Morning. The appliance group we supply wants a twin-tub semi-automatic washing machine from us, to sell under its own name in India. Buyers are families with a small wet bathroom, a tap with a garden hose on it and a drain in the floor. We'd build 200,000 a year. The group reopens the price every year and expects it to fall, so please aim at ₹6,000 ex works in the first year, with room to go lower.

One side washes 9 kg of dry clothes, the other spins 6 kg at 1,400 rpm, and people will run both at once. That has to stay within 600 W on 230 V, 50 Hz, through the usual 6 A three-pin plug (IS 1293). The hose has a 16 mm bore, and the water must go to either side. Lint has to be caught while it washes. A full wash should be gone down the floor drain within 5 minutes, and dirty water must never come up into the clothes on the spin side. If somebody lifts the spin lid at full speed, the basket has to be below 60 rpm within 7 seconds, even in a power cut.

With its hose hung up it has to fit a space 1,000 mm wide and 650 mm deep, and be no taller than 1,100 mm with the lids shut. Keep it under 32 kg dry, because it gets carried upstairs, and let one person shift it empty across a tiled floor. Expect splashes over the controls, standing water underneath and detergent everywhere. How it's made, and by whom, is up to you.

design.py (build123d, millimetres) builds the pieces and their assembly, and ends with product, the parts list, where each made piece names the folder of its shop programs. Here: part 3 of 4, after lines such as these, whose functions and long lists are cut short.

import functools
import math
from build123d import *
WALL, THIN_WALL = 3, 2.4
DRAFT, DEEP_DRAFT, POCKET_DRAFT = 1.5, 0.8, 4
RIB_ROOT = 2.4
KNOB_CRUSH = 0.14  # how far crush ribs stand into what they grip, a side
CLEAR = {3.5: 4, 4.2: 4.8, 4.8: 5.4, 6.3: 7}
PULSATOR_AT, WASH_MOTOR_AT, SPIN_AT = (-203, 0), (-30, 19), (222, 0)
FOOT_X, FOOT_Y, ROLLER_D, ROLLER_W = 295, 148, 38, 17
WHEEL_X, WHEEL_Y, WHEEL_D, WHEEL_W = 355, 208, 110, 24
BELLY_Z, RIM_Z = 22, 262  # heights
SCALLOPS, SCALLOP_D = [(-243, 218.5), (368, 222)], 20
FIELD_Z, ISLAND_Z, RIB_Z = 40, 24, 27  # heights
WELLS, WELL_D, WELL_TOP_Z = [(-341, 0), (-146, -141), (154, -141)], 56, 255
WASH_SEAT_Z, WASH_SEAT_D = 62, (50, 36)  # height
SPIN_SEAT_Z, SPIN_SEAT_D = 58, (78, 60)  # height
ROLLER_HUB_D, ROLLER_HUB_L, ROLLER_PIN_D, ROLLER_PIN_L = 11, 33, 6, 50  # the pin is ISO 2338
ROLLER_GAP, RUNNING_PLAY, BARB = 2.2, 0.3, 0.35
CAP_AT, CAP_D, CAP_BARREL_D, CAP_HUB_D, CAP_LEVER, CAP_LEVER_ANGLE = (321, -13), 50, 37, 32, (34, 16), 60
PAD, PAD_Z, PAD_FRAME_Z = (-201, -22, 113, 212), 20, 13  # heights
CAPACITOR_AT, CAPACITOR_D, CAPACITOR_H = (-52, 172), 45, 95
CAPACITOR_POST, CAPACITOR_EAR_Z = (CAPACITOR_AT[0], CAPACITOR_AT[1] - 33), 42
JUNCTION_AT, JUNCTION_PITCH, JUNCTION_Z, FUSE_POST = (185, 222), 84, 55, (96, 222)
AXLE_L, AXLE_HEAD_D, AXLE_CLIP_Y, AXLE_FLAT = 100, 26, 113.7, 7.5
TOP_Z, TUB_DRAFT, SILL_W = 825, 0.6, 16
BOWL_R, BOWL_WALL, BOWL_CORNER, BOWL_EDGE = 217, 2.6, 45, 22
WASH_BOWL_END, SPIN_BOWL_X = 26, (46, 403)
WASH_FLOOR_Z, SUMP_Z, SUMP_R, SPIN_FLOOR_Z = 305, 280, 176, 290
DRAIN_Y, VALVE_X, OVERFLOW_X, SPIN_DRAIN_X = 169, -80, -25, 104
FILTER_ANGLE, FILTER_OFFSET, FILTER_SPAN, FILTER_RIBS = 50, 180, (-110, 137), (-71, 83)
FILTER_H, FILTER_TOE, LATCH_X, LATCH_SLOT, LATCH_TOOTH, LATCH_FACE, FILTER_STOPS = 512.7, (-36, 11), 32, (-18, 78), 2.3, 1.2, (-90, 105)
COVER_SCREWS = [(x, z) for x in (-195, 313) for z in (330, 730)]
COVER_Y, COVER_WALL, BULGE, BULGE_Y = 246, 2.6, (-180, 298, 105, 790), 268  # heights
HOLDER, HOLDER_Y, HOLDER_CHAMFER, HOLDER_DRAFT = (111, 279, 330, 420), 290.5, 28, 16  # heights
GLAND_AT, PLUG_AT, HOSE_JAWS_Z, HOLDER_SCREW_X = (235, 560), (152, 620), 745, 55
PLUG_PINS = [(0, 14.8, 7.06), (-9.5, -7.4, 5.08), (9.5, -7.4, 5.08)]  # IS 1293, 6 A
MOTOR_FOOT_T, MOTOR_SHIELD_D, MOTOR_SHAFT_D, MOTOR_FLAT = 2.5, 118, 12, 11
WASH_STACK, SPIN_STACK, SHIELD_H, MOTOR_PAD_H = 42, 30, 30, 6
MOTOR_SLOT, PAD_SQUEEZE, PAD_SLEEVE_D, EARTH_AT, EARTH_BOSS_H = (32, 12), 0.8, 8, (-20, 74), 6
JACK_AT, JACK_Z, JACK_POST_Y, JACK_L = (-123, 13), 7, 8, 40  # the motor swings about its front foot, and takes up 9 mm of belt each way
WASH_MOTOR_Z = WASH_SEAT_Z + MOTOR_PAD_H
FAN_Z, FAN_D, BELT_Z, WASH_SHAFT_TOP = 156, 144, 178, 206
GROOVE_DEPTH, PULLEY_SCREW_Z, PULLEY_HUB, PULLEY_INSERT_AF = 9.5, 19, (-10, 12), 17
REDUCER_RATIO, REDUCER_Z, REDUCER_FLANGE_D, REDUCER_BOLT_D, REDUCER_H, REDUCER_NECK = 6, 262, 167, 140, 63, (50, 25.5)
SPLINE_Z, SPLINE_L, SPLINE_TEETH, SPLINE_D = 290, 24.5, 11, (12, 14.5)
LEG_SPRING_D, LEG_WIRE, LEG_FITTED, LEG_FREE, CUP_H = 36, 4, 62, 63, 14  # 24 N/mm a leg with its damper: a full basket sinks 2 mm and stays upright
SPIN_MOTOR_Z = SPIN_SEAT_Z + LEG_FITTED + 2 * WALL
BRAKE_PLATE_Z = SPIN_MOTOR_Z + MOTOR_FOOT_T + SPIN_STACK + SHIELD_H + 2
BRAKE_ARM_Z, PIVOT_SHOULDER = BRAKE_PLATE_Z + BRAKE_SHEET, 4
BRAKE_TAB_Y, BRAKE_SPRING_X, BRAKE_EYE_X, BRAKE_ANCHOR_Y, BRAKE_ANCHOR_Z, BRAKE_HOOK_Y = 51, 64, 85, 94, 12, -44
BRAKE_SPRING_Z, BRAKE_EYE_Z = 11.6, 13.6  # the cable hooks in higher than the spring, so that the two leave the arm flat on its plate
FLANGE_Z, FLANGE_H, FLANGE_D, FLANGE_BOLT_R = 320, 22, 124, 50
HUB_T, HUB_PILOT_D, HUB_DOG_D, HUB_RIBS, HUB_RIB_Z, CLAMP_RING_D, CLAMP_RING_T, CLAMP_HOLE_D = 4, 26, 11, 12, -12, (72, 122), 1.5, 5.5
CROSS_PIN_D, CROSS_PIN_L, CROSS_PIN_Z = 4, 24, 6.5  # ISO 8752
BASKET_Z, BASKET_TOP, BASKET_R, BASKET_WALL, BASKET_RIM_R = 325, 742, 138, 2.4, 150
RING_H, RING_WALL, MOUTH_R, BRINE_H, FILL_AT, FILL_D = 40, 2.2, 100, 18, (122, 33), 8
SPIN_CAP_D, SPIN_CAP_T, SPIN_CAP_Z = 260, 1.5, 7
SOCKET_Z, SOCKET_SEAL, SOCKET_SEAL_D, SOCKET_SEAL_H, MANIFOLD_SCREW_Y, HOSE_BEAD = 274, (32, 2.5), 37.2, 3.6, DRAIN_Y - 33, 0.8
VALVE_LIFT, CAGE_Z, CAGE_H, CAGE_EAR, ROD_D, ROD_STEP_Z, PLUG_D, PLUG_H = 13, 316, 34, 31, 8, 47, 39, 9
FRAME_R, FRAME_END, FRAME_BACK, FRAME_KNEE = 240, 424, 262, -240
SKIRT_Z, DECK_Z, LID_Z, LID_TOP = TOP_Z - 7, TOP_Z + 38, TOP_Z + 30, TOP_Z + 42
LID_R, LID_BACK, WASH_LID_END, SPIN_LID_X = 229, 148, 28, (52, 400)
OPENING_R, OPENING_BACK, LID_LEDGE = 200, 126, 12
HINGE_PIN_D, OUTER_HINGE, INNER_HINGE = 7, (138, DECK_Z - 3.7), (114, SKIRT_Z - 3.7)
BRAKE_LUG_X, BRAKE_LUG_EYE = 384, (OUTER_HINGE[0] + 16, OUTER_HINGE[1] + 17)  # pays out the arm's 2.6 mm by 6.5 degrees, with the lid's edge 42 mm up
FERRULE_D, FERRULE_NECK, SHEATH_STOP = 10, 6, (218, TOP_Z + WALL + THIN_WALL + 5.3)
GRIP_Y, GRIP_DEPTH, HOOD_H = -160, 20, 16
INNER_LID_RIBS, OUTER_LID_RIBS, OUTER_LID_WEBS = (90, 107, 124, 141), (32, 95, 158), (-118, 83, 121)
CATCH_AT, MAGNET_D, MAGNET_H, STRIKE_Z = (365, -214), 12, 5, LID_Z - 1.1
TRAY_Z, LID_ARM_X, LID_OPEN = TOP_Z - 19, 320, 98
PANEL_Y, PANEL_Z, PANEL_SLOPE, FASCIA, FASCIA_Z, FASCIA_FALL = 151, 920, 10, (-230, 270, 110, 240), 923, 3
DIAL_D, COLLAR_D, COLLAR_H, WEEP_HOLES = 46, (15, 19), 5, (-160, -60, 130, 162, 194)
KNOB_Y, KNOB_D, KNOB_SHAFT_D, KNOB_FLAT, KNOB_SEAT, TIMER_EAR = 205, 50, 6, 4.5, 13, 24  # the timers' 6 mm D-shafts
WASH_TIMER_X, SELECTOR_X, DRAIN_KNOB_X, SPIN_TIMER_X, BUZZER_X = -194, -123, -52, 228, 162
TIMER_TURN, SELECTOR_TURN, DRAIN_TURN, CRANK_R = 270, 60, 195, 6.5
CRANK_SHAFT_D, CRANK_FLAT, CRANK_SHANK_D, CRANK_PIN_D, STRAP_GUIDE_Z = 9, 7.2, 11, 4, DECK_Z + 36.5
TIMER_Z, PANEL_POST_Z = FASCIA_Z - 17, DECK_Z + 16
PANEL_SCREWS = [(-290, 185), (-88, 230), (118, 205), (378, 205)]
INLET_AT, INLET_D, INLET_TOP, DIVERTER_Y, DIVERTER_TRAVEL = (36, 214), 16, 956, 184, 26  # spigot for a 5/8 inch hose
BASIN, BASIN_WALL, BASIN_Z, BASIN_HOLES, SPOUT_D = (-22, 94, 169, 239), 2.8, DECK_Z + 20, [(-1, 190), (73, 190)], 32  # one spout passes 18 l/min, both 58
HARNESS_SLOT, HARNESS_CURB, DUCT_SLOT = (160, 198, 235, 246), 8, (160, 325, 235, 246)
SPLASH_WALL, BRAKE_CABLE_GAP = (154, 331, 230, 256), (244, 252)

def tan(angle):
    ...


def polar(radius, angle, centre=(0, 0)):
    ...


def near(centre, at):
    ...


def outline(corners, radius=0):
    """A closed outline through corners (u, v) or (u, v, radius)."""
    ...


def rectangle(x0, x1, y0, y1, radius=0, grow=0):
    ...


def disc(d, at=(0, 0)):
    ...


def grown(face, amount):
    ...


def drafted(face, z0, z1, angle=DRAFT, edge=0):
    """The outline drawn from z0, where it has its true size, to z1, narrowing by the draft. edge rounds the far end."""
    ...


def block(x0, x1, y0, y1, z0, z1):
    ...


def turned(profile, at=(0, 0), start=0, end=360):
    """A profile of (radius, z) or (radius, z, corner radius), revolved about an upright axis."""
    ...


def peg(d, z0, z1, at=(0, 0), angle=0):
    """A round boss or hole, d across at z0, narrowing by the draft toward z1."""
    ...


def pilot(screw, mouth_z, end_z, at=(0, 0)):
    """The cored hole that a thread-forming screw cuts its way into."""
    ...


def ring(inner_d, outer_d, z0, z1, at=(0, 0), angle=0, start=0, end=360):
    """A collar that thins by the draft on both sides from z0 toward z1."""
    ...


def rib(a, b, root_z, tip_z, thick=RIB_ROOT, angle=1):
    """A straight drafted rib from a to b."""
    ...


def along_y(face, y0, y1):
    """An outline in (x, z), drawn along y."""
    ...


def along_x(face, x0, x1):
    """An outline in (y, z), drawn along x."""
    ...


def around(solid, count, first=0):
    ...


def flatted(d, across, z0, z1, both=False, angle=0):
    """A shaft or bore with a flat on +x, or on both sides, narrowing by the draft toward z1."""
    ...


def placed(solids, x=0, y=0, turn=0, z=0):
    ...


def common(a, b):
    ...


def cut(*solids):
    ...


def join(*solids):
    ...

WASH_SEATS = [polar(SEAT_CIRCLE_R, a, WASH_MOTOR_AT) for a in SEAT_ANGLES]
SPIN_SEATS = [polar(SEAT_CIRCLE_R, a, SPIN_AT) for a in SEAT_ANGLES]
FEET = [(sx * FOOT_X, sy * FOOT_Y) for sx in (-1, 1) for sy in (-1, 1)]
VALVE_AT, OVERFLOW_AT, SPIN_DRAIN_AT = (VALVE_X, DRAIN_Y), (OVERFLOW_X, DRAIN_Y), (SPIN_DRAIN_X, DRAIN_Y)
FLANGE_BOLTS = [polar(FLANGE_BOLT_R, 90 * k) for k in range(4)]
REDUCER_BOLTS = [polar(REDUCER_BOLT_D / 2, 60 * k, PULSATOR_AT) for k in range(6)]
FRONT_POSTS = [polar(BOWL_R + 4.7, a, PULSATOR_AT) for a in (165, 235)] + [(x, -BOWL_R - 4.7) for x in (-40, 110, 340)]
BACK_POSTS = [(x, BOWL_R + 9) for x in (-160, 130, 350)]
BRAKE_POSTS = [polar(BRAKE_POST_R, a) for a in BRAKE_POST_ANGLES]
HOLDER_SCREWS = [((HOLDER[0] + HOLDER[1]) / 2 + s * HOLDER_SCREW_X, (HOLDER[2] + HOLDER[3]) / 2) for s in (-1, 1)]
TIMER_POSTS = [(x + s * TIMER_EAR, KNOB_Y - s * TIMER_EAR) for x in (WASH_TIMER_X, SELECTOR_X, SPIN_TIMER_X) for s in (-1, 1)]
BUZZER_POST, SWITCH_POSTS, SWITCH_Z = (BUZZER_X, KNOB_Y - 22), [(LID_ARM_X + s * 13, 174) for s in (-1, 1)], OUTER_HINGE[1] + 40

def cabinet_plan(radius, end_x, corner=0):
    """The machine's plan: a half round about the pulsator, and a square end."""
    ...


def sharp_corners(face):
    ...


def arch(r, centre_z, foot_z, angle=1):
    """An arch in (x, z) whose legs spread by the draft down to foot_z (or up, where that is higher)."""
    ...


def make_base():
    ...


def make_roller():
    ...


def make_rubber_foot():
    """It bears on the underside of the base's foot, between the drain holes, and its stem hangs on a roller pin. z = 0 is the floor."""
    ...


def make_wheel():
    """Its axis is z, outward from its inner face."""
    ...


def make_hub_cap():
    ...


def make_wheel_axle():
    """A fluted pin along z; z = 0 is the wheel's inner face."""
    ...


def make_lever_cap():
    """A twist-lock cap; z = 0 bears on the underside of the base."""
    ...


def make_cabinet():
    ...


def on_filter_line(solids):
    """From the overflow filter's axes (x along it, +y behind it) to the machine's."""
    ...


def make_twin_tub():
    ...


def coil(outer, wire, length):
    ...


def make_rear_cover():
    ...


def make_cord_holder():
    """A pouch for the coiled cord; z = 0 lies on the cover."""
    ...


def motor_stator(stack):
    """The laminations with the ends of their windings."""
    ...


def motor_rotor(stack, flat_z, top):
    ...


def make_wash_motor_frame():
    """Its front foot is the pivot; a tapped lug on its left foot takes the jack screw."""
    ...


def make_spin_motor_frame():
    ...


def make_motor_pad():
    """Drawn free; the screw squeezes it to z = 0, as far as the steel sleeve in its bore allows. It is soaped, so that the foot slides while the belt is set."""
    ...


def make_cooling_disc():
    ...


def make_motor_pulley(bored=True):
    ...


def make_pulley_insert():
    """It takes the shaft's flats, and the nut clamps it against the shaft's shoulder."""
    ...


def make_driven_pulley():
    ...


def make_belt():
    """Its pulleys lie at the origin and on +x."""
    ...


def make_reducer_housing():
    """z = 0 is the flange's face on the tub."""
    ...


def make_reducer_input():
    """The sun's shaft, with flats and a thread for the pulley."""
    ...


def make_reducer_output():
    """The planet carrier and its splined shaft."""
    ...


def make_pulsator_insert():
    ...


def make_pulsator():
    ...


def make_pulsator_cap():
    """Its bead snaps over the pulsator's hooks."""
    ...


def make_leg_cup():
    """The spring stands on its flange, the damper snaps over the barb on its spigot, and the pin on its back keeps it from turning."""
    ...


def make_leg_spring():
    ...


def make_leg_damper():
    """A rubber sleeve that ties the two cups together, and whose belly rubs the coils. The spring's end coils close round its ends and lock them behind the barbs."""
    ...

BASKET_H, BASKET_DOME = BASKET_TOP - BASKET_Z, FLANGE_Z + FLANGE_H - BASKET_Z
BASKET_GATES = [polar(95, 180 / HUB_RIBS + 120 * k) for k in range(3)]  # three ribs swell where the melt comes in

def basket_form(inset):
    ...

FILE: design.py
def basket_holes():
    """One of the four fields of holes in the basket's wall."""
    return [along_x(disc(5, (y, z)), math.sqrt(BASKET_R ** 2 - y ** 2) - 6, 150) for y in (-70, -35, 0, 35, 70) for z in range(35, BASKET_H - 20, 44)]


def make_basket():
    """z = 0 is the underside of its floor. Its hub is thick, and ribs run from a ring round the flange to the wall."""
    hub_r, root = FLANGE_D / 2 + 1, BASKET_DOME + 1
    with BuildPart() as basket:
        add(basket_form(0))
        join(peg(2 * BASKET_RIM_R, BASKET_H - BASKET_WALL, BASKET_H), ring(2 * hub_r, 2 * hub_r + 4.6, root, HUB_RIB_Z, angle=0.6),
             *around(rib((hub_r + 1, 0), (BASKET_R - 6, 0), root, HUB_RIB_Z + 0.5, 2.3, 0.6), HUB_RIBS, 180 / HUB_RIBS),
             *[peg(3.6, 1, HUB_RIB_Z, at, 1.3) for at in BASKET_GATES])
        cut(basket_form(BASKET_WALL))
        join(peg(2 * hub_r + 5, root, BASKET_DOME + HUB_T, angle=45))
        cut(*[s for hole in basket_holes() for s in around(hole, 4)], *around(peg(7, -1, 4, (114, 0)), 12),
            peg(HUB_PILOT_D + 0.15, BASKET_DOME, BASKET_DOME + HUB_T, angle=2.5), *[peg(HUB_DOG_D + 0.5, BASKET_DOME, BASKET_DOME + HUB_T, at, 2.5) for at in FLANGE_BOLTS])
    return basket.part


def make_ring_floor():
    with BuildPart() as floor:
        with BuildSketch():
            Circle(BASKET_RIM_R)
            Circle(MOUTH_R + 2, mode=Mode.SUBTRACT)
        extrude(amount=RING_WALL)
        seat = BASKET_R - BASKET_WALL + BASKET_H * tan(0.7) - 0.1
        join(ring(2 * seat - 4, 2 * seat, 1, -5, angle=1.5), ring(2 * BASKET_RIM_R - 8.6, 2 * BASKET_RIM_R - 4.6, 1, 6, angle=2.5))
    return floor.part


def make_balance_ring():
    """A channel with baffles for the brine that balances the load, and a hole to fill it by."""
    inner, outer, w = MOUTH_R + 2, BASKET_RIM_R, RING_WALL
    with BuildPart() as channel:
        with BuildSketch(Plane.XZ):
            add(outline([(inner, 0), (inner + 1, RING_H, 8), (outer - 1, RING_H, 8), (outer, 0), (outer - w, 0), (outer - 1 - w, RING_H - w, 8 - w),
                         (inner + 1 + w, RING_H - w, 8 - w), (inner + w, 0)]))
        revolve(axis=Axis.Z)
        join(*around(rib((inner + 10, 0), (outer - 10, 0), RING_H - 1, BRINE_H + 1, 1.9, 0.6), 12))
        cut(peg(FILL_D, RING_H - w, RING_H, FILL_AT))
    return channel.part


def make_brine():
    """0.6 litres, as they lie at rest on the ring's floor."""
    inner, outer, lean = MOUTH_R + 2 + RING_WALL, BASKET_RIM_R - RING_WALL, BRINE_H / (RING_H - RING_WALL)
    with BuildPart() as brine:
        with BuildSketch(Plane.XZ):
            add(outline([(inner, 0), (outer - 2.1, 0), (outer - 2.1, 3.8), (outer - 0.15, 3.8), (outer - lean, BRINE_H), (inner + lean, BRINE_H)]))
        revolve(axis=Axis.Z)
    return brine.part


def make_ring_plug():
    """It is spin-welded into the filling hole. z = 0 lies on the ring."""
    r = FILL_D / 2
    with BuildPart() as plug:
        with BuildSketch(Plane.XZ):
            add(outline([(0, 1.5), (r + 2.4, 1.5, 0.5), (r + 2.5, 0), (r, 0), (r - 0.06, -3), (r - 0.5, -3.6), (r - 1.4, -3.6), (r - 1.5, 0), (0, 0)]))
        revolve(axis=Axis.Z)
    return plug.part


def make_spin_cap():
    """The soft, perforated cap that holds the washing down. It is bent to pass the basket's mouth, and stays caught under the balance ring. z = 0 stands on the hub."""
    r, under, top = SPIN_CAP_D / 2, SPIN_CAP_Z, SPIN_CAP_Z + SPIN_CAP_T
    with BuildPart() as cap:
        with BuildSketch(Plane.XZ):
            add(outline([(0, top), (r - 0.2, top, 2), (r, under - 3), (r - 1.3, under - 3), (r - 1.7, under, 0.6), (0, under)]))
        revolve(axis=Axis.Z)
        join(ring(61, 64, under + 0.5, 0, angle=1))
        cut(*[s for radius, count, d in ((18, 6, 12), (46, 12, 16), (68, 18, 16), (90, 24, 16), (112, 30, 16)) for s in around(peg(d, under - 1, top + 1, (radius, 0)), count, 15)])
    return cap.part


# ---------------------------------------------------------------- Top frame and lids
@functools.cache
def frame_plan():
    x, knee = PULSATOR_AT[0], (FRAME_KNEE, FRAME_BACK)
    touch = math.degrees(math.atan2(knee[1], knee[0] - x) + math.acos(FRAME_R / math.dist(knee, PULSATOR_AT)))
    with BuildSketch() as plan:
        with BuildLine():
            Polyline((x, -FRAME_R), (FRAME_END, -FRAME_R), (FRAME_END, FRAME_BACK), knee, polar(FRAME_R, touch, PULSATOR_AT))
            ThreePointArc(polar(FRAME_R, touch, PULSATOR_AT), (x - FRAME_R, 0), (x, -FRAME_R))
        make_face()
        fillet(sharp_corners(plan.face()), 30)
    return plan.face()


def wash_plan(radius, end, back, chamfered=False):
    with BuildSketch() as plan:
        add(cabinet_plan(radius, end))
        add(rectangle(-500, 100, back, 300), mode=Mode.SUBTRACT)
        if chamfered:
            add(rectangle(FILTER_OFFSET - WALL - 0.3, 400, -200, 200).rotate(Axis.Z, FILTER_ANGLE).translate((*PULSATOR_AT, 0)), mode=Mode.SUBTRACT)
        fillet(sharp_corners(plan.face()), 14)
    return plan.face()


def wash_lid_plan():
    return wash_plan(LID_R, WASH_LID_END, LID_BACK)


def spin_lid_plan(grow, back=LID_BACK):
    x0, x1 = SPIN_LID_X
    return outline([(x0 - grow, -LID_R - grow, 14 + grow), (x1 + grow, -LID_R - grow, 14 + grow), (x1 + grow, back + grow, max(2 + grow, 0.6)),
                    (x0 - grow, back + grow, max(2 + grow, 0.6))])


def pin_notch(centre, x0, x1, inset=0):
    """A notch along x, open upward, that a hinge pin lies in."""
    y, z = centre
    notch = along_x(arch((HINGE_PIN_D + RUNNING_PLAY) / 2 + inset, z + RUNNING_PLAY / 2, z + 12), x0 - 5, x1 + 5).translate((0, y, 0))
    return common(notch, drafted(rectangle(x0 - inset, x1 + inset, y - 20, y + 20), z + 13, z - 12, 1))[0]


@functools.cache
def frame_form(inset):
    x0, x1 = SPIN_LID_X
    with BuildPart() as form:
        add(drafted(grown(frame_plan(), -inset), SKIRT_Z - inset, DECK_Z - inset, DRAFT, 6 - inset))
        cut(*[drafted(plan, DECK_Z + 1, LID_Z - inset, 3) for plan in (grown(wash_lid_plan(), inset + 0.4), spin_lid_plan(inset + 0.4))],
            drafted(grown(wash_plan(OPENING_R, WASH_LID_END - LID_LEDGE - 2, OPENING_BACK, chamfered=True), inset), LID_Z + 1, SKIRT_Z - 5, DRAFT),
            drafted(rectangle(x0 + LID_LEDGE, x1 - LID_LEDGE, -OPENING_R, OPENING_BACK, 5, inset), LID_Z + 1, SKIRT_Z - 5, DRAFT))
        cut(*[peg(10.5 + 2 * inset, DECK_Z + 1, LID_Z - inset, at, 2) for at in BACK_POSTS], pin_notch(OUTER_HINGE, x0 - 10, x0 + 3, inset),
            pin_notch(OUTER_HINGE, x1 - 3, x1 + 10, inset))
    return form.part.solid()


def arm_slots():
    """Openings for the outer lid's switch arm, and for its brake lug with the wire and the rib that backs it."""
    y = OUTER_HINGE[0]
    return [*[drafted(rectangle(x0, x1, y - 5, y + reach), DECK_Z + 1, LID_Z - 4, 1)
              for x0, x1, reach in ((LID_ARM_X - 4, LID_ARM_X + 4, 33), (BRAKE_LUG_X - 4, BRAKE_LUG_X + 7, 48))],
            drafted(rectangle(BRAKE_LUG_X - 2.5, BRAKE_LUG_X + 2.5, OPENING_BACK - 3, y), LID_Z + 1, LID_Z - 11, 1)]


BRAKE_WIRE_X = BRAKE_LUG_X + 4


def sheath_cradle():
    """A notched wall between two gussets, on the spin frame. The sheath's ferrule lies in it, and a rib of the top frame shuts it in."""
    (y, z), x, root = SHEATH_STOP, BRAKE_WIRE_X, TOP_Z + WALL + 1
    notch = along_y(arch(FERRULE_NECK / 2 + 0.1, z, z + 8), y - 3, y + 3).translate((x, 0, 0))
    return [rib((x - 10, y), (x + 10, y), root, z + 5, WALL, 0.6).cut(notch), *[rib((x + s * 8.5, y), (x + s * 8.5, y + 10), root, z + 4, RIB_ROOT, 0.6) for s in (-1, 1)]]


def ferrule_keeper():
    """Two ribs under the top frame: one along the ferrule, and one over its mouth that takes the wire's lift to the nearest post and to the skirt."""
    (y, z), x, post = SHEATH_STOP, BRAKE_WIRE_X, BACK_POSTS[-1]
    tip, skirt = z + FERRULE_D / 2 + 0.3, (FRAME_END - WALL + 0.2, y - 14)
    way = math.degrees(math.atan2(skirt[1] - post[1], skirt[0] - post[0]))
    return [rib((x, y - 4), (x, y + 13), DECK_Z - 1, tip), rib(polar(6.2, way, post), skirt, DECK_Z - WALL + 0.5, tip, RIB_ROOT, 0.6)]


def basin_room(z):
    """The inside of the inlet's chamber, at the height z."""
    return rectangle(*BASIN, 7, (z - DECK_Z + 1) * tan(0.6) - BASIN_WALL)


def splash_wall():
    """Keeps water and fingers out of the wiring's duct. The brake cable passes through its gap."""
    x0, x1, y0, y1 = SPLASH_WALL
    root, tip = DECK_Z - 1, TOP_Z + WALL + THIN_WALL + 0.5
    fence = drafted(rectangle(x0, x1, y0, y1, 0, RIB_ROOT / 2), root, tip, 0.6)
    inside = drafted(rectangle(x0, x1, y0, y1 + 10, 0, -RIB_ROOT / 2 + (root - tip) * tan(0.6)), tip, root, 0.6)
    return Compound(fence.cut(inside, drafted(rectangle(x1 - 5, x1 + 5, *BRAKE_CABLE_GAP), tip, root, 0.6)).solids())


def make_top_frame():
    under, (x0, x1, y0, y1) = LID_Z - WALL, BASIN
    middle, chamber_top = (x0 + x1) / 2, FASCIA_Z - THIN_WALL - 0.4
    with BuildPart() as frame:
        add(frame_form(0))
        cut(frame_form(WALL))
        # Underneath: collars for the tub's posts, two stops behind the overflow filter, the inlet's spouts, the boss for the magnet's strike, the ferrule's keeper
        join(*[ring(9, 14.2, under + 1, TOP_Z + WALL + THIN_WALL, at, 0.6) for at in FRONT_POSTS + BACK_POSTS],
             *on_filter_line([rib((x, THIN_WALL - 0.1), (x, 18), root, SKIRT_Z - 11, RIB_ROOT, 0.5) for x, root in zip(FILTER_STOPS, (DECK_Z - 1, under + 1))]),
             *[peg(SPOUT_D + 4, DECK_Z - 1, DECK_Z - 18, at, 1) for at in BASIN_HOLES], peg(11.5, STRIKE_Z, STRIKE_Z - 19, CATCH_AT, 0.6), splash_wall(),
             *ferrule_keeper())
        # The inlet's chamber reaches up to the fascia and keeps the water from the timers; a weir parts it, and the diverter rides on two rails
        join(drafted(rectangle(*BASIN, 7), DECK_Z - 1, chamber_top, 0.6).cut(drafted(basin_room(chamber_top + 1), chamber_top + 1, DECK_Z - 2, 0.6)),
             rib((middle, y0 + 1.5), (middle, y1 - 1.5), DECK_Z - 1, BASIN_Z), *[rib((middle - 22, y), (middle + 22, y), DECK_Z - 1, BASIN_Z) for y in (y0 + 9, y1 - 9)])
        # The panel's posts, the strap's guide with its rounded mouth, the curb round the harness, the lid's rests and the collar scrubber
        join(*[peg(8.8, DECK_Z - 1, PANEL_POST_Z, at, 1) for at in PANEL_SCREWS], drafted(rectangle(*HARNESS_SLOT, 5, 2.2), DECK_Z - 1, DECK_Z + HARNESS_CURB, 1),
             turned([(2.5, DECK_Z - 1), (6.2, DECK_Z - 1), (5.8, STRAP_GUIDE_Z), (2.9, STRAP_GUIDE_Z, 2.2)], VALVE_AT),
             *[rib((x, -LID_R + 0.2), (x, -LID_R + 8), LID_Z - 1, LID_Z + 2) for x in (150, 300)],
             *on_filter_line([rib((a, y), (b, y), LID_Z - 1, LID_Z + 2.5, 2.2, 8)
                              for a, b, y in ((15, 112, 6), (22, 106, 13), (29, 100, 20), (36, 94, 27), (43, 88, 34), (50, 82, 41))]))
        cut(*arm_slots(), *[peg(CLEAR[4.2], under - 1, LID_Z + 1, at) for at in FRONT_POSTS + BACK_POSTS], *[pilot(4.2, PANEL_POST_Z, DECK_Z, at) for at in PANEL_SCREWS],
            peg(13, LID_Z, STRIKE_Z, CATCH_AT, 3), pilot(6.3, STRIKE_Z, STRIKE_Z - 17, CATCH_AT),
            *[peg(SPOUT_D, DECK_Z + 0.5, DECK_Z - 19, at, 1) for at in BASIN_HOLES], peg(5.1, DECK_Z + 1, DECK_Z - 4, VALVE_AT, 0.6),
            drafted(rectangle(*HARNESS_SLOT, 5), DECK_Z + HARNESS_CURB + 1, DECK_Z - 4, 0.6))
    return frame.part


def tray_form(inset):
    top = TOP_Z + WALL + 1 + 2 * inset
    tray = drafted(rectangle(*SPIN_BOWL_X, -BOWL_R, BOWL_R, BOWL_CORNER, 0.15 * inset - 0.6 - inset), top, TRAY_Z - THIN_WALL + inset, 3, 6 - inset)
    return tray.fuse(peg(2 * (MOUTH_R + THIN_WALL + 2 - inset), TRAY_Z + 1, TRAY_Z - 12 - inset, SPIN_AT, 8))


INNER_LID_X = (SPIN_LID_X[0] + LID_LEDGE + 3, SPIN_LID_X[1] - LID_LEDGE - 3)


def make_spin_frame():
    """The tray over the basket. Its mouth leads the washing and the rinse water in."""
    flange, (y, z) = TOP_Z + WALL, INNER_HINGE
    sides = (INNER_LID_X[0] - 2.6, INNER_LID_X[1] + 2.6)
    with BuildPart() as tray:
        add(drafted(rectangle(SPIN_BOWL_X[0] - 8, SPIN_BOWL_X[1] + 10, -BOWL_R - 14, BOWL_R + 17, 26), flange, flange + THIN_WALL, 0))
        join(tray_form(0))
        cut(tray_form(THIN_WALL), *[peg(9.4, flange - 0.1, flange + 4, at) for at in FRONT_POSTS[3:] + BACK_POSTS[1:]])
        join(*[rib((x, y - 11), (x, y + 11), TRAY_Z - 1, SKIRT_Z - 0.1, 4) for x in sides],
             *[rib((x, -OPENING_R + 4), (x, -OPENING_R + 18), TRAY_Z - 1, z - 3.8) for x in (150, 300)], *sheath_cradle())
        cut(*[pin_notch(INNER_HINGE, x - 4, x + 4) for x in sides])
    return tray.part


def hinge_pin(centre, x, side, length):
    """A stub along x from a lid's side, cored out from below."""
    r = HINGE_PIN_D / 2
    pin = turned([(0, -1.8), (r, -1.8), (r, length - 0.6), (r - 0.6, length - 0.1), (0, length)])
    core = drafted(rectangle(*sorted((x + side * 0.6, x + side * (length - 2))), centre[0] - 1.2, centre[0] + 1.2), centre[1] - r - 1, centre[1] + 1, 2)
    return (Plane((x, *centre), x_dir=(0, 1, 0), z_dir=(side, 0, 0)) * pin).cut(core)


WASH_GRIP_X, SPIN_GRIP_X = -130, sum(SPIN_LID_X) / 2

def finger_dish(x, inset):
    return drafted(rectangle(x - 55, x + 55, GRIP_Y - 20, GRIP_Y + 20, 15, inset), LID_TOP + 1, LID_TOP - GRIP_DEPTH - inset, 15, 3 + inset)


def with_dish(pan, x, inset, wall):
    """A lid's solid body with the dish sunk into it; the dish hangs down below the lid's edge."""
    if not inset:
        pan = pan.fuse(common(finger_dish(x, wall), block(-500, 500, -300, 300, 0, LID_TOP - 1))[0])
    return pan.cut(finger_dish(x, inset))


def dish_window(x, wall):
    """It opens the dish's front, so that the fingers hook under the lid's skin."""
    return drafted(rectangle(x - 38, x + 38, GRIP_Y - 26, GRIP_Y - 11), LID_TOP - GRIP_DEPTH - 5, LID_TOP - wall)


def hood_window():
    """It opens the front of the hood that the inner lid is lifted by."""
    top = INNER_HINGE[1] + 3.6
    return drafted(rectangle(SPIN_GRIP_X - 17, SPIN_GRIP_X + 17, GRIP_Y - 24, GRIP_Y - 12), top + HOOD_H + 2, top)


def inner_lid_form(inset):
    y, z = INNER_HINGE
    pan = drafted(rectangle(*INNER_LID_X, 4 - OPENING_R, y + 4.5, 4, -inset), z - 3.8 - inset, z + 3.6 - inset, DRAFT, 0 if inset else 1.5)
    return pan.fuse(drafted(rectangle(SPIN_GRIP_X - 29, SPIN_GRIP_X + 29, GRIP_Y - 20, GRIP_Y + 14, 8, -inset), z, z + 3.6 + HOOD_H - inset, 12, 3 - inset))


def make_inner_lid():
    y, z = INNER_HINGE
    with BuildPart() as lid:
        add(inner_lid_form(0))
        cut(inner_lid_form(2), hood_window())
        join(*[hinge_pin(INNER_HINGE, x, s, 6) for x, s in zip(INNER_LID_X, (-1, 1))],
             *[rib((SPIN_AT[0] + s * x, 24 - OPENING_R), (SPIN_AT[0] + s * x, y + 1), z + 2, z - 7, 1.5) for x in INNER_LID_RIBS for s in (-1, 1)])
        cut(*placed([s for radius, count in ((22, 6), (44, 12), (66, 18)) for s in around(peg(6, z, z + 5, (radius, 0)), count)], *SPIN_AT))
    return lid.part


def outer_lid_form(inset):
    pan = drafted(spin_lid_plan(-0.8 - inset, OUTER_HINGE[0] + 4.3), LID_Z + 2 - inset, LID_TOP - inset, 3)
    return with_dish(pan, SPIN_GRIP_X, inset, THIN_WALL)


LID_ARM = [(-4, 5.4), (1.5, -2.3), (3.4, -2.3), (24, 12), (24, 18, 1), (16, 18, 1), (-4, 7.4)]  # about the hinge
LID_LUG = [(-4, 5.4), (1.5, -2.3), (3.4, -2.3), (20.5, 10), (20.5, 21.5, 4), (12, 21.5, 2), (-4, 7.4)]
LID_LEVERS = [(LID_ARM_X, LID_ARM), (BRAKE_LUG_X, LID_LUG)]


def lug_eye(reach=3):
    return along_x(disc(2.6, BRAKE_LUG_EYE), BRAKE_LUG_X - 3, BRAKE_LUG_X + reach)


def make_outer_lid():
    """Its arm reaches under the control panel and presses the lid switch; its lug pulls the brake cable. Open, the inner lid's edge leans on its front web."""
    (y, z), (x0, x1) = OUTER_HINGE, SPIN_LID_X
    middle, root, lean = (x0 + x1) / 2, LID_TOP - THIN_WALL + 0.5, math.radians(LID_OPEN - 90)
    rest = z + 3.65 - (y - INNER_HINGE[0]) * math.cos(lean) + (z - INNER_HINGE[1]) * math.sin(lean)
    deep = rest + 1.5
    xs, ys = [middle + s * x for x in OUTER_LID_RIBS for s in (-1, 1)], OUTER_LID_WEBS
    front, heel, toe = 10 - OPENING_R, y + LID_LUG[2][0], (y + 20, z + 10.3)
    backing = common(rib((BRAKE_LUG_X, front - 1), (BRAKE_LUG_X, toe[0] + 1), toe[1], deep, 2.5, 0.5),
                     along_x(outline([(front, root), (front + 30, deep), (heel, deep), toe, (heel, root)]), BRAKE_LUG_X - 3, BRAKE_LUG_X + 3))
    with BuildPart() as lid:
        add(outer_lid_form(0))
        fillet(lid.faces().sort_by(Axis.Z)[-1].outer_wire().edges(), 1)
        for x, shape in LID_LEVERS:
            lever = along_x(outline([(y + p[0], z + p[1], *p[2:]) for p in shape]), x - 3, x + 3)
            join(common(lever, rib((x, y - 10), (x, y + 30), z - 3, z + 23, 4.4, 0.8))[0])
        cut(outer_lid_form(THIN_WALL), lug_eye(), dish_window(SPIN_GRIP_X, THIN_WALL))
        # Deep ribs over the opening, shallow ones over its ledge, a stout one that runs up under the brake lug, and the magnet's pocket
        join(*[rib((x, ys[0] - 0.75), (x, ys[-1] + 0.75), root, deep, 1.5, 0.5) for x in xs],
             *[rib((min(xs), v), (max(xs), v), root, tip, 1.5, 0.5) for v, tip in zip(ys, (rest, deep, deep))],
             *[rib((x, ys[-1] - 1), (x, y + 2), root, LID_Z + 2, 1.5, 0.5) for x in xs], *[rib((x0 + 2.4, v), (x1 - 2.4, v), root, LID_Z + 2, 1.5, 0.5) for v in ys[1:]],
             *backing, ring(MAGNET_D + 0.1, MAGNET_D + 3.2, root, root - MAGNET_H, CATCH_AT, 0.5),
             *[hinge_pin(OUTER_HINGE, x - s * 0.95, s, 10) for x, s in zip(SPIN_LID_X, (-1, 1))])
    return lid.part


def wash_lid_form(inset):
    pan = drafted(grown(wash_lid_plan(), -0.6 - inset), LID_Z - inset, LID_TOP - inset, 3, 4 - inset)
    return with_dish(pan, WASH_GRIP_X, inset, 2.2)


def make_wash_lid():
    with BuildPart() as lid:
        add(wash_lid_form(0))
        cut(wash_lid_form(2.2), dish_window(WASH_GRIP_X, 2.2))
        join(*[rib((-340, y), (-80, y), LID_TOP - 1, LID_TOP - 8, 1.5) for y in (-90, -10, 70)])
    return lid.part


# ---------------------------------------------------------------- Control panel
def fascia_z(y):
    """The fascia falls toward its open front, and sheds water over the panel's edge."""
    return FASCIA_Z - 1 - (FASCIA[3] - y) * tan(FASCIA_FALL)


def fascia_plane(x, inset=0):
    return Plane((x, KNOB_Y, fascia_z(KNOB_Y) - inset), x_dir=(1, 0, 0), z_dir=(0, -tan(FASCIA_FALL), 1))


KNOBS = {WASH_TIMER_X: (TIMER_TURN, 5), SELECTOR_X: (SELECTOR_TURN, 2), DRAIN_KNOB_X: (DRAIN_TURN, 1), SPIN_TIMER_X: (TIMER_TURN, 10)}  # their turns and steps


@functools.cache
def panel_form(inset):
    """Level plinths stand out of the fascia: one under each knob, and one over the inlet's chamber."""
    with BuildSketch() as plan:
        add(grown(frame_plan(), -7.5))
        add(rectangle(-500, 500, -300, PANEL_Y), mode=Mode.SUBTRACT)
        fillet(sharp_corners(plan.face()), 16)
    slope = Plane((0, PANEL_Y, PANEL_Z - inset), x_dir=(1, 0, 0), z_dir=(0, -tan(PANEL_SLOPE), 1))
    body = drafted(grown(plan.face(), -inset), DECK_Z - inset, INLET_TOP, 3).split(slope, Keep.BOTTOM)
    body = body.fillet(7 - inset, body.faces().sort_by(Axis.Z)[-1].edges())
    low, level = FASCIA_Z - 12, FASCIA_Z - inset
    recess = drafted(rectangle(*FASCIA, 30, inset + 1), INLET_TOP - 10, low, 3).split(fascia_plane(0, inset), Keep.TOP)
    plinths = [*[peg(DIAL_D - 2 * inset, low, level, (x, KNOB_Y), 3) for x in KNOBS], drafted(rectangle(*BASIN[:3], FRAME_BACK, 7, 4.3 - inset), low, level, 3)]
    return body.cut(recess.cut(*plinths),
                    *[peg(11.5 + 2 * inset, INLET_TOP - 10, PANEL_POST_Z + THIN_WALL - inset, at, 0.8) for at in PANEL_SCREWS]).solid()


def panel_notches():
    """In its front wall: for the lid's arm and lug, and along its foot to drain the deck and let the buzzer be heard."""
    notch = lambda x0, x1, top: drafted(rectangle(x0, x1, PANEL_Y - 6, PANEL_Y + 8), DECK_Z - 1, top, 1)
    return [notch(LID_ARM_X - 4, LID_ARM_X + 4, OUTER_HINGE[1] + 20), notch(BRAKE_LUG_X - 4, BRAKE_LUG_X + 7, OUTER_HINGE[1] + 23),
            *[notch(x - 8, x + 8, DECK_Z + 3) for x in WEEP_HOLES]]


STRAP_ANGLE = math.degrees(math.atan2(DRAIN_Y - KNOB_Y, VALVE_X - DRAIN_KNOB_X))
CRANK_STOP_R, CRANK_STOP_HALF = (12, 17), 15


def make_control_panel():
    under, (x0, x1), drain = FASCIA_Z - THIN_WALL, SPIN_LID_X, (DRAIN_KNOB_X, KNOB_Y)
    tick, posts = block(KNOB_D / 2 + 1.5, KNOB_D / 2 + 6.5, -0.6, 0.6, -0.5, 1), TIMER_POSTS + [BUZZER_POST]
    skirt_z, skirt = BASIN_Z + 4, lambda z, inset: grown(basin_room(z), -inset)
    with BuildPart() as panel:
        add(panel_form(0))
        join(*[drafted(rectangle(a, b, OUTER_HINGE[0] - 7, PANEL_Y + 10, 2), DECK_Z, DECK_Z + WALL, 0) for a, b in ((x0 - 16, x0 - 1), (x1 + 1, x1 + 13))])
        cut(panel_form(THIN_WALL), *panel_notches())
        # Posts for the timers, buzzer and lid switch; the drain crank's sleeve and stop; a collar round each shaft, which rises inside its knob
        join(*[peg(7.6, fascia_z(at[1]) - 1, TIMER_Z, at, 1) for at in posts], *[peg(7.6, PANEL_Z + 2.6, SWITCH_Z, at, 0.6) for at in SWITCH_POSTS],
             peg(CRANK_SHANK_D + 5, under + 1, TIMER_Z, drain, 1),
             ring(2 * CRANK_STOP_R[0] + 1, 2 * CRANK_STOP_R[0] + 7, under + 1, TIMER_Z - 3, drain, 0.6, 90 + CRANK_STOP_HALF, 450 - DRAIN_TURN - CRANK_STOP_HALF),
             *[ring(*COLLAR_D, FASCIA_Z - 1, FASCIA_Z + COLLAR_H, (x, KNOB_Y), 1) for x in KNOBS])
        # The inlet, and a skirt that hangs down inside its chamber to the weir, so that the jet's spray runs back
        join(drafted(skirt(under, 0.7), under + 0.5, skirt_z, 0.6).cut(drafted(skirt(skirt_z, 2.1), skirt_z - 1, under + 1, 0.6)),
             turned([(0, INLET_TOP), (INLET_D / 2 - 1, INLET_TOP), (INLET_D / 2 - 0.3, INLET_TOP - 2), (INLET_D / 2 + 0.3, under + 1), (INLET_D / 2, BASIN_Z + 18),
                     (0, BASIN_Z + 18)], INLET_AT))
        cut(*[pilot(3.5, TIMER_Z, fascia_z(at[1]) - 2, at) for at in posts], *[pilot(3.5, SWITCH_Z, PANEL_Z, at) for at in SWITCH_POSTS],
            *[peg(KNOB_SHAFT_D + 2, under - 1, FASCIA_Z + 1, (x, KNOB_Y)) for x in (WASH_TIMER_X, SELECTOR_X, SPIN_TIMER_X)],
            peg(CRANK_SHANK_D + RUNNING_PLAY, TIMER_Z, FASCIA_Z + 1, drain, 0.5),
            peg(INLET_D - 4, BASIN_Z + 17, INLET_TOP + 1, INLET_AT, 0.6), *[peg(CLEAR[4.2], PANEL_POST_Z - 1, PANEL_POST_Z + 4, at) for at in PANEL_SCREWS],
            block(INLET_AT[0] - DIVERTER_TRAVEL / 2 - 7, INLET_AT[0] + DIVERTER_TRAVEL / 2 + 7, DIVERTER_Y - 1.8, DIVERTER_Y + 1.8, under - 1, FASCIA_Z + 1),
            *[fascia_plane(x) * tick.rotate(Axis.Z, 90 - turn * k / steps) for x, (turn, steps) in KNOBS.items() for k in range(steps + 1)])
    return panel.part


def knob_form(inset):
    skirt = peg(KNOB_D - 2 * inset, -inset, 9 - inset, angle=5)
    grip = drafted(outline([(20 - inset, inset - 9.5), (20 - inset, 9.5 - inset), (inset - 20, 12.5 - inset), (inset - 20, inset - 12.5)], 6.5 - inset), 4, 22 - inset, 4,
                   3 - inset)
    return skirt.fillet(2.5 - inset, skirt.faces().sort_by(Axis.Z)[-1].edges()).fuse(grip)


def knob_on(d, flat):
    """It points along +x, where the flat of its socket lies. Three crush ribs press the shaft against that flat."""
    with BuildPart() as knob:
        add(knob_form(0))
        cut(knob_form(2))
        join(peg(d + 4.4, 21, 0, angle=0.6))
        cut(flatted(d + 0.2, flat + 0.1, 0, KNOB_SEAT, angle=0.5), peg(d - 2.2, KNOB_SEAT, 19.8, ((flat - d) / 2, 0), 1), block(8, 16, -0.6, 0.6, 21.5, 23))
        join(*[peg(1.4, KNOB_SEAT, 2, polar(d / 2 - KNOB_SEAT * tan(0.5) - KNOB_CRUSH + 0.7, a), 0.5) for a in (115, 180, 245)])
    return knob.part


def make_knob():
    return knob_on(KNOB_SHAFT_D, KNOB_FLAT)


def make_drain_knob():
    return knob_on(CRANK_SHAFT_D, CRANK_FLAT)


KNOB_Z, CRANK_WASHER_Z = FASCIA_Z + 0.3, -8


def make_drain_crank():
    """z = 0 bears on the panel's sleeve. The strap hangs on the pin below, which turns past centre to a stop."""
    top, pin = KNOB_Z - TIMER_Z, polar(CRANK_R, STRAP_ANGLE - 90)
    with BuildPart() as crank:
        with BuildSketch():
            Circle(CRANK_STOP_R[0])
        extrude(amount=-WALL)
        join(ring(20, 2 * CRANK_STOP_R[1], -WALL, 0, start=-CRANK_STOP_HALF, end=CRANK_STOP_HALF), peg(CRANK_SHANK_D, 0, top, angle=0.5),
             flatted(CRANK_SHAFT_D, CRANK_FLAT, top, top + KNOB_SEAT, angle=0.5),
             peg(CRANK_PIN_D + 0.15, -1, CRANK_WASHER_Z - 4, pin, 0.5))
        cut(peg(5.6, -WALL, top - 3, angle=0.6), peg(3, top - 4, top + KNOB_SEAT - 2, ((CRANK_FLAT - CRANK_SHAFT_D) / 2, 0), 0.6))
    return crank.part


def make_diverter():
    """A sliding roof under the inlet, with a tab through the fascia; the jet presses it toward the stop that it stands at. z = 0 rides on the rails, and y is the machine's."""
    room, under = basin_room(BASIN_Z).bounding_box(), FASCIA_Z - THIN_WALL - BASIN_Z - 0.3
    y0, y1 = room.min.Y + RUNNING_PLAY, room.max.Y - RUNNING_PLAY
    roof = lambda drop: along_y(outline([(-24, -8 - drop), (24, -8 - drop), (24, THIN_WALL - drop), (0, 17.7 - drop), (-24, THIN_WALL - drop)]), y0, y1)
    with BuildPart() as diverter:
        add(drafted(rectangle(-27, 27, y0, y1, 2), 0, THIN_WALL, 1))
        join(common(roof(0), drafted(rectangle(-25, 25, INLET_AT[1] - 16, INLET_AT[1] + 16), 0, 20, 1))[0], rib((-11, DIVERTER_Y), (11, DIVERTER_Y), 1, under, 3.9, 0.5),
             rib((-7, DIVERTER_Y), (7, DIVERTER_Y), under - 1, under + 13, 3.2, 0.5))
        cut(common(roof(2.8), drafted(rectangle(-25, 25, INLET_AT[1] - 13.8, INLET_AT[1] + 13.8), -1, 20, 1))[0])
    return diverter.part


# ---------------------------------------------------------------- Bought electrical parts
def switch_case(high):
    """A timer's or selector's case; z = 0 is the face of its ears."""
    with BuildPart() as case:
        add(peg(52, 0, -high))
        with BuildSketch():
            SlotCenterToCenter(2 * math.hypot(TIMER_EAR, TIMER_EAR), 11, rotation=-45)
        extrude(amount=-WALL)
        join(peg(14, 0, 5), block(-16, 16, 18, 29, 3 - high, 13 - high))
        cut(peg(KNOB_SHAFT_D + 0.1, -12.1, 5), peg(10.2, -12.1, -8.9), *[peg(CLEAR[3.5], -4, 1, (s * TIMER_EAR, -s * TIMER_EAR)) for s in (-1, 1)])
    return case.part


def make_switch_shaft():
    top = KNOB_Z - TIMER_Z
    with BuildPart() as shaft:
        add(peg(KNOB_SHAFT_D, -12, top))
        join(peg(10, -12, -9), flatted(KNOB_SHAFT_D, KNOB_FLAT, top, top + KNOB_SEAT, angle=0.5))
    return shaft.part


def make_lid_switch():
    """z = 0 is the face of its ears, over its plunger."""
    ears = SWITCH_POSTS[0][1] - PLUNGER_Y
    with BuildPart() as switch:
        add(block(-5.5, 5.5, -3.2, 27, -16, 0))
        with BuildSketch():
            with Locations((0, ears)):
                SlotCenterToCenter(26, 9)
        extrude(amount=-WALL)
        join(*[block(-2.4, 2.4, 26, 34, z, z + 0.8) for z in (-13, -6)])
        cut(block(-1.6, 1.6, -1.6, 1.6, -17, -7), block(-2.6, 2.6, -2.1, 2.1, -12.5, -7), *[peg(CLEAR[3.5], -4, 1, (s * 13, ears)) for s in (-1, 1)])
    return switch.part


PLUNGER_Y, PLUNGER_TRAVEL = OUTER_HINGE[0] + 21.5, 2.5


def make_lid_plunger():
    with BuildPart() as plunger:
        add(block(-1.5, 1.5, -1.5, 1.5, -22, -8))
        join(block(-2.5, 2.5, -2, 2, -10, -7.5))
    return plunger.part


def make_buzzer():
    with BuildPart() as buzzer:
        add(peg(30, -8, 8))
        join(drafted(rectangle(-5, 5, -27, 0, 4.9), 0, -2, 0))
        cut(peg(CLEAR[3.5], -3, 1, (0, -22)), peg(4, 6, 9))
    return buzzer.part


def make_capacitor():
    """Its top is potted, and its lead leaves through a boss."""
    ear = CAPACITOR_EAR_Z - PAD_Z - WALL
    with BuildPart() as can:
        add(turned([(0, 0), (CAPACITOR_D / 2, 0, 2), (CAPACITOR_D / 2, CAPACITOR_H, 2), (0, CAPACITOR_H)]))
        join(drafted(rectangle(-6, 6, -39, 0, 5.9), ear, ear + 2, 0), peg(11, CAPACITOR_H - 1, CAPACITOR_H + 8, (11, 0), 8))
        cut(peg(CLEAR[4.2], ear - 1, ear + 3, (0, -33)))
    return can.part


def make_junction_box():
    with BuildPart() as box:
        add(drafted(rectangle(-35, 35, -18, 18, 4), 0, 30, 1, 2))
        with BuildSketch():
            SlotCenterToCenter(JUNCTION_PITCH, 12)
        extrude(amount=2)
        cut(*[peg(CLEAR[4.2], -1, 3, (s * JUNCTION_PITCH / 2, 0)) for s in (-1, 1)])
    return box.part


def make_fuse_holder():
    with BuildPart() as holder:
        add(along_y(disc(14, (15, 7)), -22, 22))
        join(drafted(rectangle(-6, 16, -6, 6, 3), 0, 2, 0))
        cut(peg(CLEAR[4.2], -1, 3))
    return holder.part


def make_mains_plug():
    """Its pins point to -z."""
    with BuildPart() as plug:
        add(drafted(outline([(-21, -18), (21, -18), (8, 25), (-8, 25)], 7), 0, 19, 4, 3))
        join(along_y(disc(11, (0, 9)), -32, -10), *[turned([(0, 1), (d / 2, 1), (d / 2, -2.9 * d, d / 2 - 0.4), (0, -2.9 * d)], (x, y)) for x, y, d in PLUG_PINS])
    return plug.part


# ---------------------------------------------------------------- Standard parts
def headed_screw(d, length, head_d, head_h, tip=None, socket=0):
    """A pan head with a cross recess, or a cap head with a hexagon socket. tip: length and end diameter of its point."""
    tip_l, tip_d = tip or (0.1 * d, 0.8 * d)
    with BuildPart() as screw:
        with BuildSketch(Plane.XZ):
            add(outline([(0, -length), (tip_d / 2, -length), (d / 2, tip_l - length), (d / 2, 0), (head_d / 2, 0),
                         (head_d / 2, head_h, 0.1 * d if socket else 0.5 * head_h), (0, head_h)]))
        revolve(axis=Axis.Z)
        with BuildSketch(Plane.XY.offset(head_h)):
            if socket:
                RegularPolygon(socket / 2, 6, major_radius=False)
            else:
                Rectangle(0.5 * head_d, 0.2 * d)
                Rectangle(0.2 * d, 0.5 * head_d)
        extrude(amount=-0.55 * head_h, mode=Mode.SUBTRACT)
    return screw.part


def make_tapping_screw(d, length):
    return headed_screw(d, length, 1.9 * d, 0.83 * d, (0.8 * d, 0.2 * d))


def make_set_screw():
    with BuildPart() as screw:
        add(turned([(0, 0), (3, 0), (3, -5.4), (2.4, -6), (0, -6)]))
        with BuildSketch():
            RegularPolygon(1.5, 6, major_radius=False)
        extrude(amount=-2.3, mode=Mode.SUBTRACT)
    return screw.part


def make_pivot_screw():
    """A shoulder screw; z = 0 is its shoulder's face."""
    with BuildPart() as screw:
        add(turned([(0, -9.5), (2.1, -9.5), (2.5, -9.1), (2.5, 0), (3, 0), (3, PIVOT_SHOULDER), (5, PIVOT_SHOULDER), (5, 8.5, 0.5), (0, 8.5)]))
        with BuildSketch(Plane.XY.offset(8.5)):
            RegularPolygon(1.5, 6, major_radius=False)
        extrude(amount=-2.5, mode=Mode.SUBTRACT)
    return screw.part


def make_washer(bore, outside, thick):
    return coil(outside, (outside - bore) / 2, thick)


def make_nut(d, across, high, collar=0):
    with BuildPart() as nut:
        with BuildSketch():
            RegularPolygon(across / 2, 6, major_radius=False)
        extrude(amount=high)
        if collar:
            join(peg(across - 0.8, high, high + collar, angle=20))
        cut(peg(d, 0, high + collar))
    return nut.part


def make_e_clip():
    with BuildPart() as clip:
        with BuildSketch():
            Circle(11.5)
            Circle(6, mode=Mode.SUBTRACT)
            add(outline([(-5.2, 0), (-5.2, -3), (-6.5, -12), (6.5, -12), (5.2, -3), (5.2, 0)]), mode=Mode.SUBTRACT)
        extrude(amount=1.3)
    return clip.part


def make_roller_pin():
    with BuildPart() as pin:
        Cylinder(ROLLER_PIN_D / 2, ROLLER_PIN_L, align=(Align.CENTER, Align.CENTER, Align.MIN))
        chamfer(pin.edges().filter_by(GeomType.CIRCLE), 0.6)
    return pin.part


def make_spring_pin():
    with BuildPart() as pin:
        add(turned([(1.2, 0), (1.7, 0), (CROSS_PIN_D / 2 + 0.02, 0.7), (CROSS_PIN_D / 2 + 0.02, CROSS_PIN_L - 0.7), (1.7, CROSS_PIN_L), (1.2, CROSS_PIN_L)]))
        cut(block(0, 3, -0.15, 0.15, 0, CROSS_PIN_L))
    return pin.part


def make_push_on_washer():
    with BuildPart() as washer:
        add(turned([(CRANK_PIN_D / 2 - 0.14, 1), (3.8, 0), (5.75, 0), (5.75, 0.3), (3.9, 0.3), (CRANK_PIN_D / 2 - 0.14, 1.3)]))
    return washer.part


def make_magnet():
    with BuildPart() as magnet:
        Cylinder(MAGNET_D / 2, MAGNET_H, align=(Align.CENTER, Align.CENTER, Align.MIN))
        chamfer(magnet.edges().filter_by(GeomType.CIRCLE), 0.2)
    return magnet.part


def make_o_ring(bore, cord):
    with BuildPart() as seal:
        Torus((bore + cord) / 2, cord / 2)
    return seal.part


def make_gland():
    with BuildPart() as gland:
        add(turned([(3.1, -8), (6, -8), (6, 5.5), (8.35, 5.5), (8.35, 16), (6, 22), (3.1, 22)]))
        with BuildSketch():
            RegularPolygon(7.5, 6, major_radius=False)
            Circle(4, mode=Mode.SUBTRACT)
        extrude(amount=3.5)
    return gland.part


# ---------------------------------------------------------------- Assembly
def upright(at, z, turn=0):
    return Location((*at, z), (0, 0, turn))


def inverted(at, z):
    return Location((*at, z), (180, 0, 0))


def facing(point, way, across=(1, 0, 0)):
    return Plane(point, x_dir=across, z_dir=way).location


if __name__ == "__main__":
    BACK, UP, DOWN, RIGHT = (0, 1, 0), (0, 0, 1), (0, 0, -1), (1, 0, 0)
    roller, roller_pin, wheel, hub_cap, axle, e_clip = make_roller(), make_roller_pin(), make_wheel(), make_hub_cap(), make_wheel_axle(), make_e_clip()
    pad, cup, leg_spring, damper, knob, shaft, timer = make_motor_pad(), make_leg_cup(), make_leg_spring(), make_leg_damper(), make_knob(), make_switch_shaft(), switch_case(36)
    screw_35, screw_42, screw_42_long, screw_48, screw_48_leg, screw_48_motor, screw_48_tub, screw_63 = (
        make_tapping_screw(*size) for size in ((3.5, 13), (4.2, 13), (4.2, 16), (4.8, 16), (4.8, 25), (4.8, 32), (4.8, 19), (6.3, 16)))
    screw_m5, screw_m6, clamp_screw = headed_screw(5, 10, 9.5, 3.7), headed_screw(6, 16, 12, 4.6), headed_screw(6, 10, 10, 6, socket=5)
    basket_screw, socket_seal = headed_screw(5, 12, 9.5, 3.7), make_o_ring(*SOCKET_SEAL)
    washer_6, washer_8, pad_washer, toothed_washer = (make_washer(*size) for size in ((6.4, 12, 1.6), (8.4, 16, 1.6), (5.5, 18, 2), (4.3, 8, 0.5)))
    earth_screw, thin_nut, pad_sleeve = headed_screw(4, 6, 8, 3.1), make_nut(6, 10, 3), make_washer(5.3, PAD_SLEEVE_D, 2 * MOTOR_PAD_H + MOTOR_FOOT_T)

    rubber_foot, rollers = make_rubber_foot(), [facing((x, y, ROLLER_D / 2), BACK) for x, y in FEET]
    wheels = [facing((WHEEL_X, s * WHEEL_Y, WHEEL_D / 2), (0, s, 0), (-s, 0, 0)) for s in (-1, 1)]
    filter_face = facing((*polar(FILTER_OFFSET, FILTER_ANGLE, PULSATOR_AT), WASH_FLOOR_Z), (*polar(1, FILTER_ANGLE + 180), 0), (*polar(1, FILTER_ANGLE - 90), 0))
    wash_motor, spin_motor, reducer = upright(WASH_MOTOR_AT, WASH_MOTOR_Z), upright(SPIN_AT, SPIN_MOTOR_Z), upright(PULSATOR_AT, REDUCER_Z)
    pad_top, belt_way = WASH_MOTOR_Z + MOTOR_FOOT_T + MOTOR_PAD_H, math.degrees(math.atan2(WASH_MOTOR_AT[1] - PULSATOR_AT[1], WASH_MOTOR_AT[0] - PULSATOR_AT[0]))
    pulsator_top, basket_floor = SPLINE_Z + SPLINE_L + WALL, FLANGE_Z + FLANGE_H + HUB_T
    jack_tip = (WASH_MOTOR_AT[0] + JACK_AT[0], JACK_POST_Y, WASH_MOTOR_Z + JACK_Z)
    basket_bolts = [near(SPIN_AT, at) for at in FLANGE_BOLTS]
    pivot, spring_z, spring_x = near(SPIN_AT, BRAKE_POSTS[0]), BRAKE_ARM_Z + BRAKE_SPRING_Z, SPIN_AT[0] + BRAKE_SPRING_X
    brake_anchor = (*near(SPIN_AT, (BRAKE_EYE_X, BRAKE_ANCHOR_Y)), BRAKE_PLATE_Z + BRAKE_ANCHOR_Z)
    holder_at = ((HOLDER[0] + HOLDER[1]) / 2, BULGE_Y, (HOLDER[2] + HOLDER[3]) / 2)
    earths = [(*near(at, EARTH_AT), z + EARTH_BOSS_H) for at, z in ((WASH_MOTOR_AT, WASH_MOTOR_Z), (SPIN_AT, SPIN_MOTOR_Z))]
    valve_collar, crank_pin = SUMP_Z + PLUG_H + THIN_WALL, polar(CRANK_R, STRAP_ANGLE, (DRAIN_KNOB_X, KNOB_Y))

    assembly = Compound(children=[
        Location() * make_base(),  # Base-1
        *[upright(at, 0) * rubber_foot for at in FEET[:2]],  # Rubber foot
        *[at * roller for at in rollers[2:]],  # Roller
        *[at * Pos(0, 0, -ROLLER_PIN_L / 2) * roller_pin for at in rollers],  # Roller pin
        *[at * wheel for at in wheels],  # Wheel
        *[at * hub_cap for at in wheels],  # Hub cap
        *[at * axle for at in wheels],  # Wheel axle
        *[at * Pos(0, 0, AXLE_CLIP_Y - WHEEL_Y + 0.025) * e_clip for at in wheels],  # Axle clip
        upright(CAP_AT, FIELD_Z) * make_lever_cap(),  # Lever cap-1
        Location() * make_cabinet(),  # Cabinet-1
        *[inverted(at, RIM_Z - WALL) * screw_48 for at in SCALLOPS],  # Cabinet screw
        Location() * make_twin_tub(),  # Twin tub-1
        *[inverted(at, WELL_TOP_Z) * screw_48_tub for at in WELLS],  # Tub screw
        Location() * make_rear_cover(),  # Rear cover-1
        *[facing((x, COVER_Y + COVER_WALL, z), BACK) * screw_42 for x, z in COVER_SCREWS],  # Cover screw
        facing(holder_at, BACK) * make_cord_holder(),  # Cord holder-1
        *[facing((x, BULGE_Y + THIN_WALL, z), BACK) * screw_42 for x, z in HOLDER_SCREWS],  # Holder screw
        facing((GLAND_AT[0], BULGE_Y, GLAND_AT[1]), BACK) * make_gland(),  # Cord gland-1
        facing((GLAND_AT[0], BULGE_Y - COVER_WALL - 6, GLAND_AT[1]), BACK) * make_nut(12, 18, 6),  # Gland nut-1
        facing((PLUG_AT[0], BULGE_Y, PLUG_AT[1]), BACK, (-1, 0, 0)) * make_mains_plug(),  # Mains plug-1
        *[upright(at, WASH_SEAT_Z) * pad for at in WASH_SEATS],  # Motor pad
        *[inverted(at, pad_top) * pad for at in WASH_SEATS],  # Motor pad
        *[upright(at, WASH_SEAT_Z) * pad_sleeve for at in WASH_SEATS],  # Pad sleeve
        *[upright(at, pad_top) * pad_washer for at in WASH_SEATS],  # Motor washer
        *[upright(at, pad_top + 2) * screw_48_motor for at in WASH_SEATS],  # Motor screw
        wash_motor * make_wash_motor_frame(),  # Wash motor frame-1
        wash_motor * motor_stator(WASH_STACK),  # Wash motor stator-1
        wash_motor * motor_rotor(WASH_STACK, FAN_Z - WASH_MOTOR_Z, WASH_SHAFT_TOP - WASH_MOTOR_Z),  # Wash motor rotor-1
        facing(jack_tip, BACK) * Pos(0, 0, JACK_L) * headed_screw(6, JACK_L, 12, 4.6),  # Jack screw-1
        *[Location(at) * toothed_washer for at in earths],  # Earth washer
        *[Location(at) * Pos(0, 0, 0.5) * earth_screw for at in earths],  # Earth screw
        upright(WASH_MOTOR_AT, FAN_Z) * make_cooling_disc(),  # Cooling disc-1
        upright(WASH_MOTOR_AT, BELT_Z) * make_motor_pulley(),  # Motor pulley-1
        facing((WASH_MOTOR_AT[0] + MOTOR_FLAT, WASH_MOTOR_AT[1], BELT_Z + PULLEY_SCREW_Z), RIGHT, BACK) * make_set_screw(),  # Pulley set screw-1
        upright(PULSATOR_AT, BELT_Z, belt_way) * make_belt(),  # V-belt-1
        upright(PULSATOR_AT, BELT_Z) * make_driven_pulley(),  # Driven pulley-1
        upright(PULSATOR_AT, BELT_Z + PULLEY_HUB[0]) * make_pulley_insert(),  # Pulley insert-1
        inverted(PULSATOR_AT, BELT_Z - 10) * washer_8,  # Pulley washer-1
        inverted(PULSATOR_AT, BELT_Z - 11.6) * make_nut(8, 13, 6.8, 2.4),  # Pulley nut-1
        reducer * make_reducer_housing(),  # Reducer housing-1
        reducer * make_reducer_input(),  # Reducer input-1
        reducer * make_reducer_output(),  # Reducer output-1
        upright(PULSATOR_AT, REDUCER_Z + 8) * make_o_ring(45, 3),  # Reducer seal-1
        *[inverted(at, REDUCER_Z - 4) * screw_48 for at in REDUCER_BOLTS],  # Reducer screw
        upright(PULSATOR_AT, SPLINE_Z) * make_pulsator(),  # Pulsator-1
        upright(PULSATOR_AT, SPLINE_Z) * make_pulsator_insert(),  # Pulsator insert-1
        upright(PULSATOR_AT, pulsator_top) * make_washer(6.4, 18, 1.6),  # Pulsator washer-1
        upright(PULSATOR_AT, pulsator_top + 1.6) * screw_m6,  # Pulsator screw-1
        upright(PULSATOR_AT, pulsator_top) * make_pulsator_cap(),  # Pulsator cap-1
        *[upright(at, SPIN_SEAT_Z) * cup for at in SPIN_SEATS],  # Leg cup
        *[inverted(at, SPIN_MOTOR_Z) * cup for at in SPIN_SEATS],  # Leg cup
        *[upright(at, SPIN_SEAT_Z + WALL) * leg_spring for at in SPIN_SEATS],  # Leg spring
        *[upright(at, SPIN_SEAT_Z + WALL) * damper for at in SPIN_SEATS],  # Leg damper
        *[upright(at, SPIN_SEAT_Z + CUP_H) * screw_48_leg for at in SPIN_SEATS],  # Leg foot screw
        *[upright(at, SPIN_MOTOR_Z + MOTOR_FOOT_T) * screw_63 for at in SPIN_SEATS],  # Leg head screw
        spin_motor * make_spin_motor_frame(),  # Spin motor frame-1
        spin_motor * motor_stator(SPIN_STACK),  # Spin motor stator-1
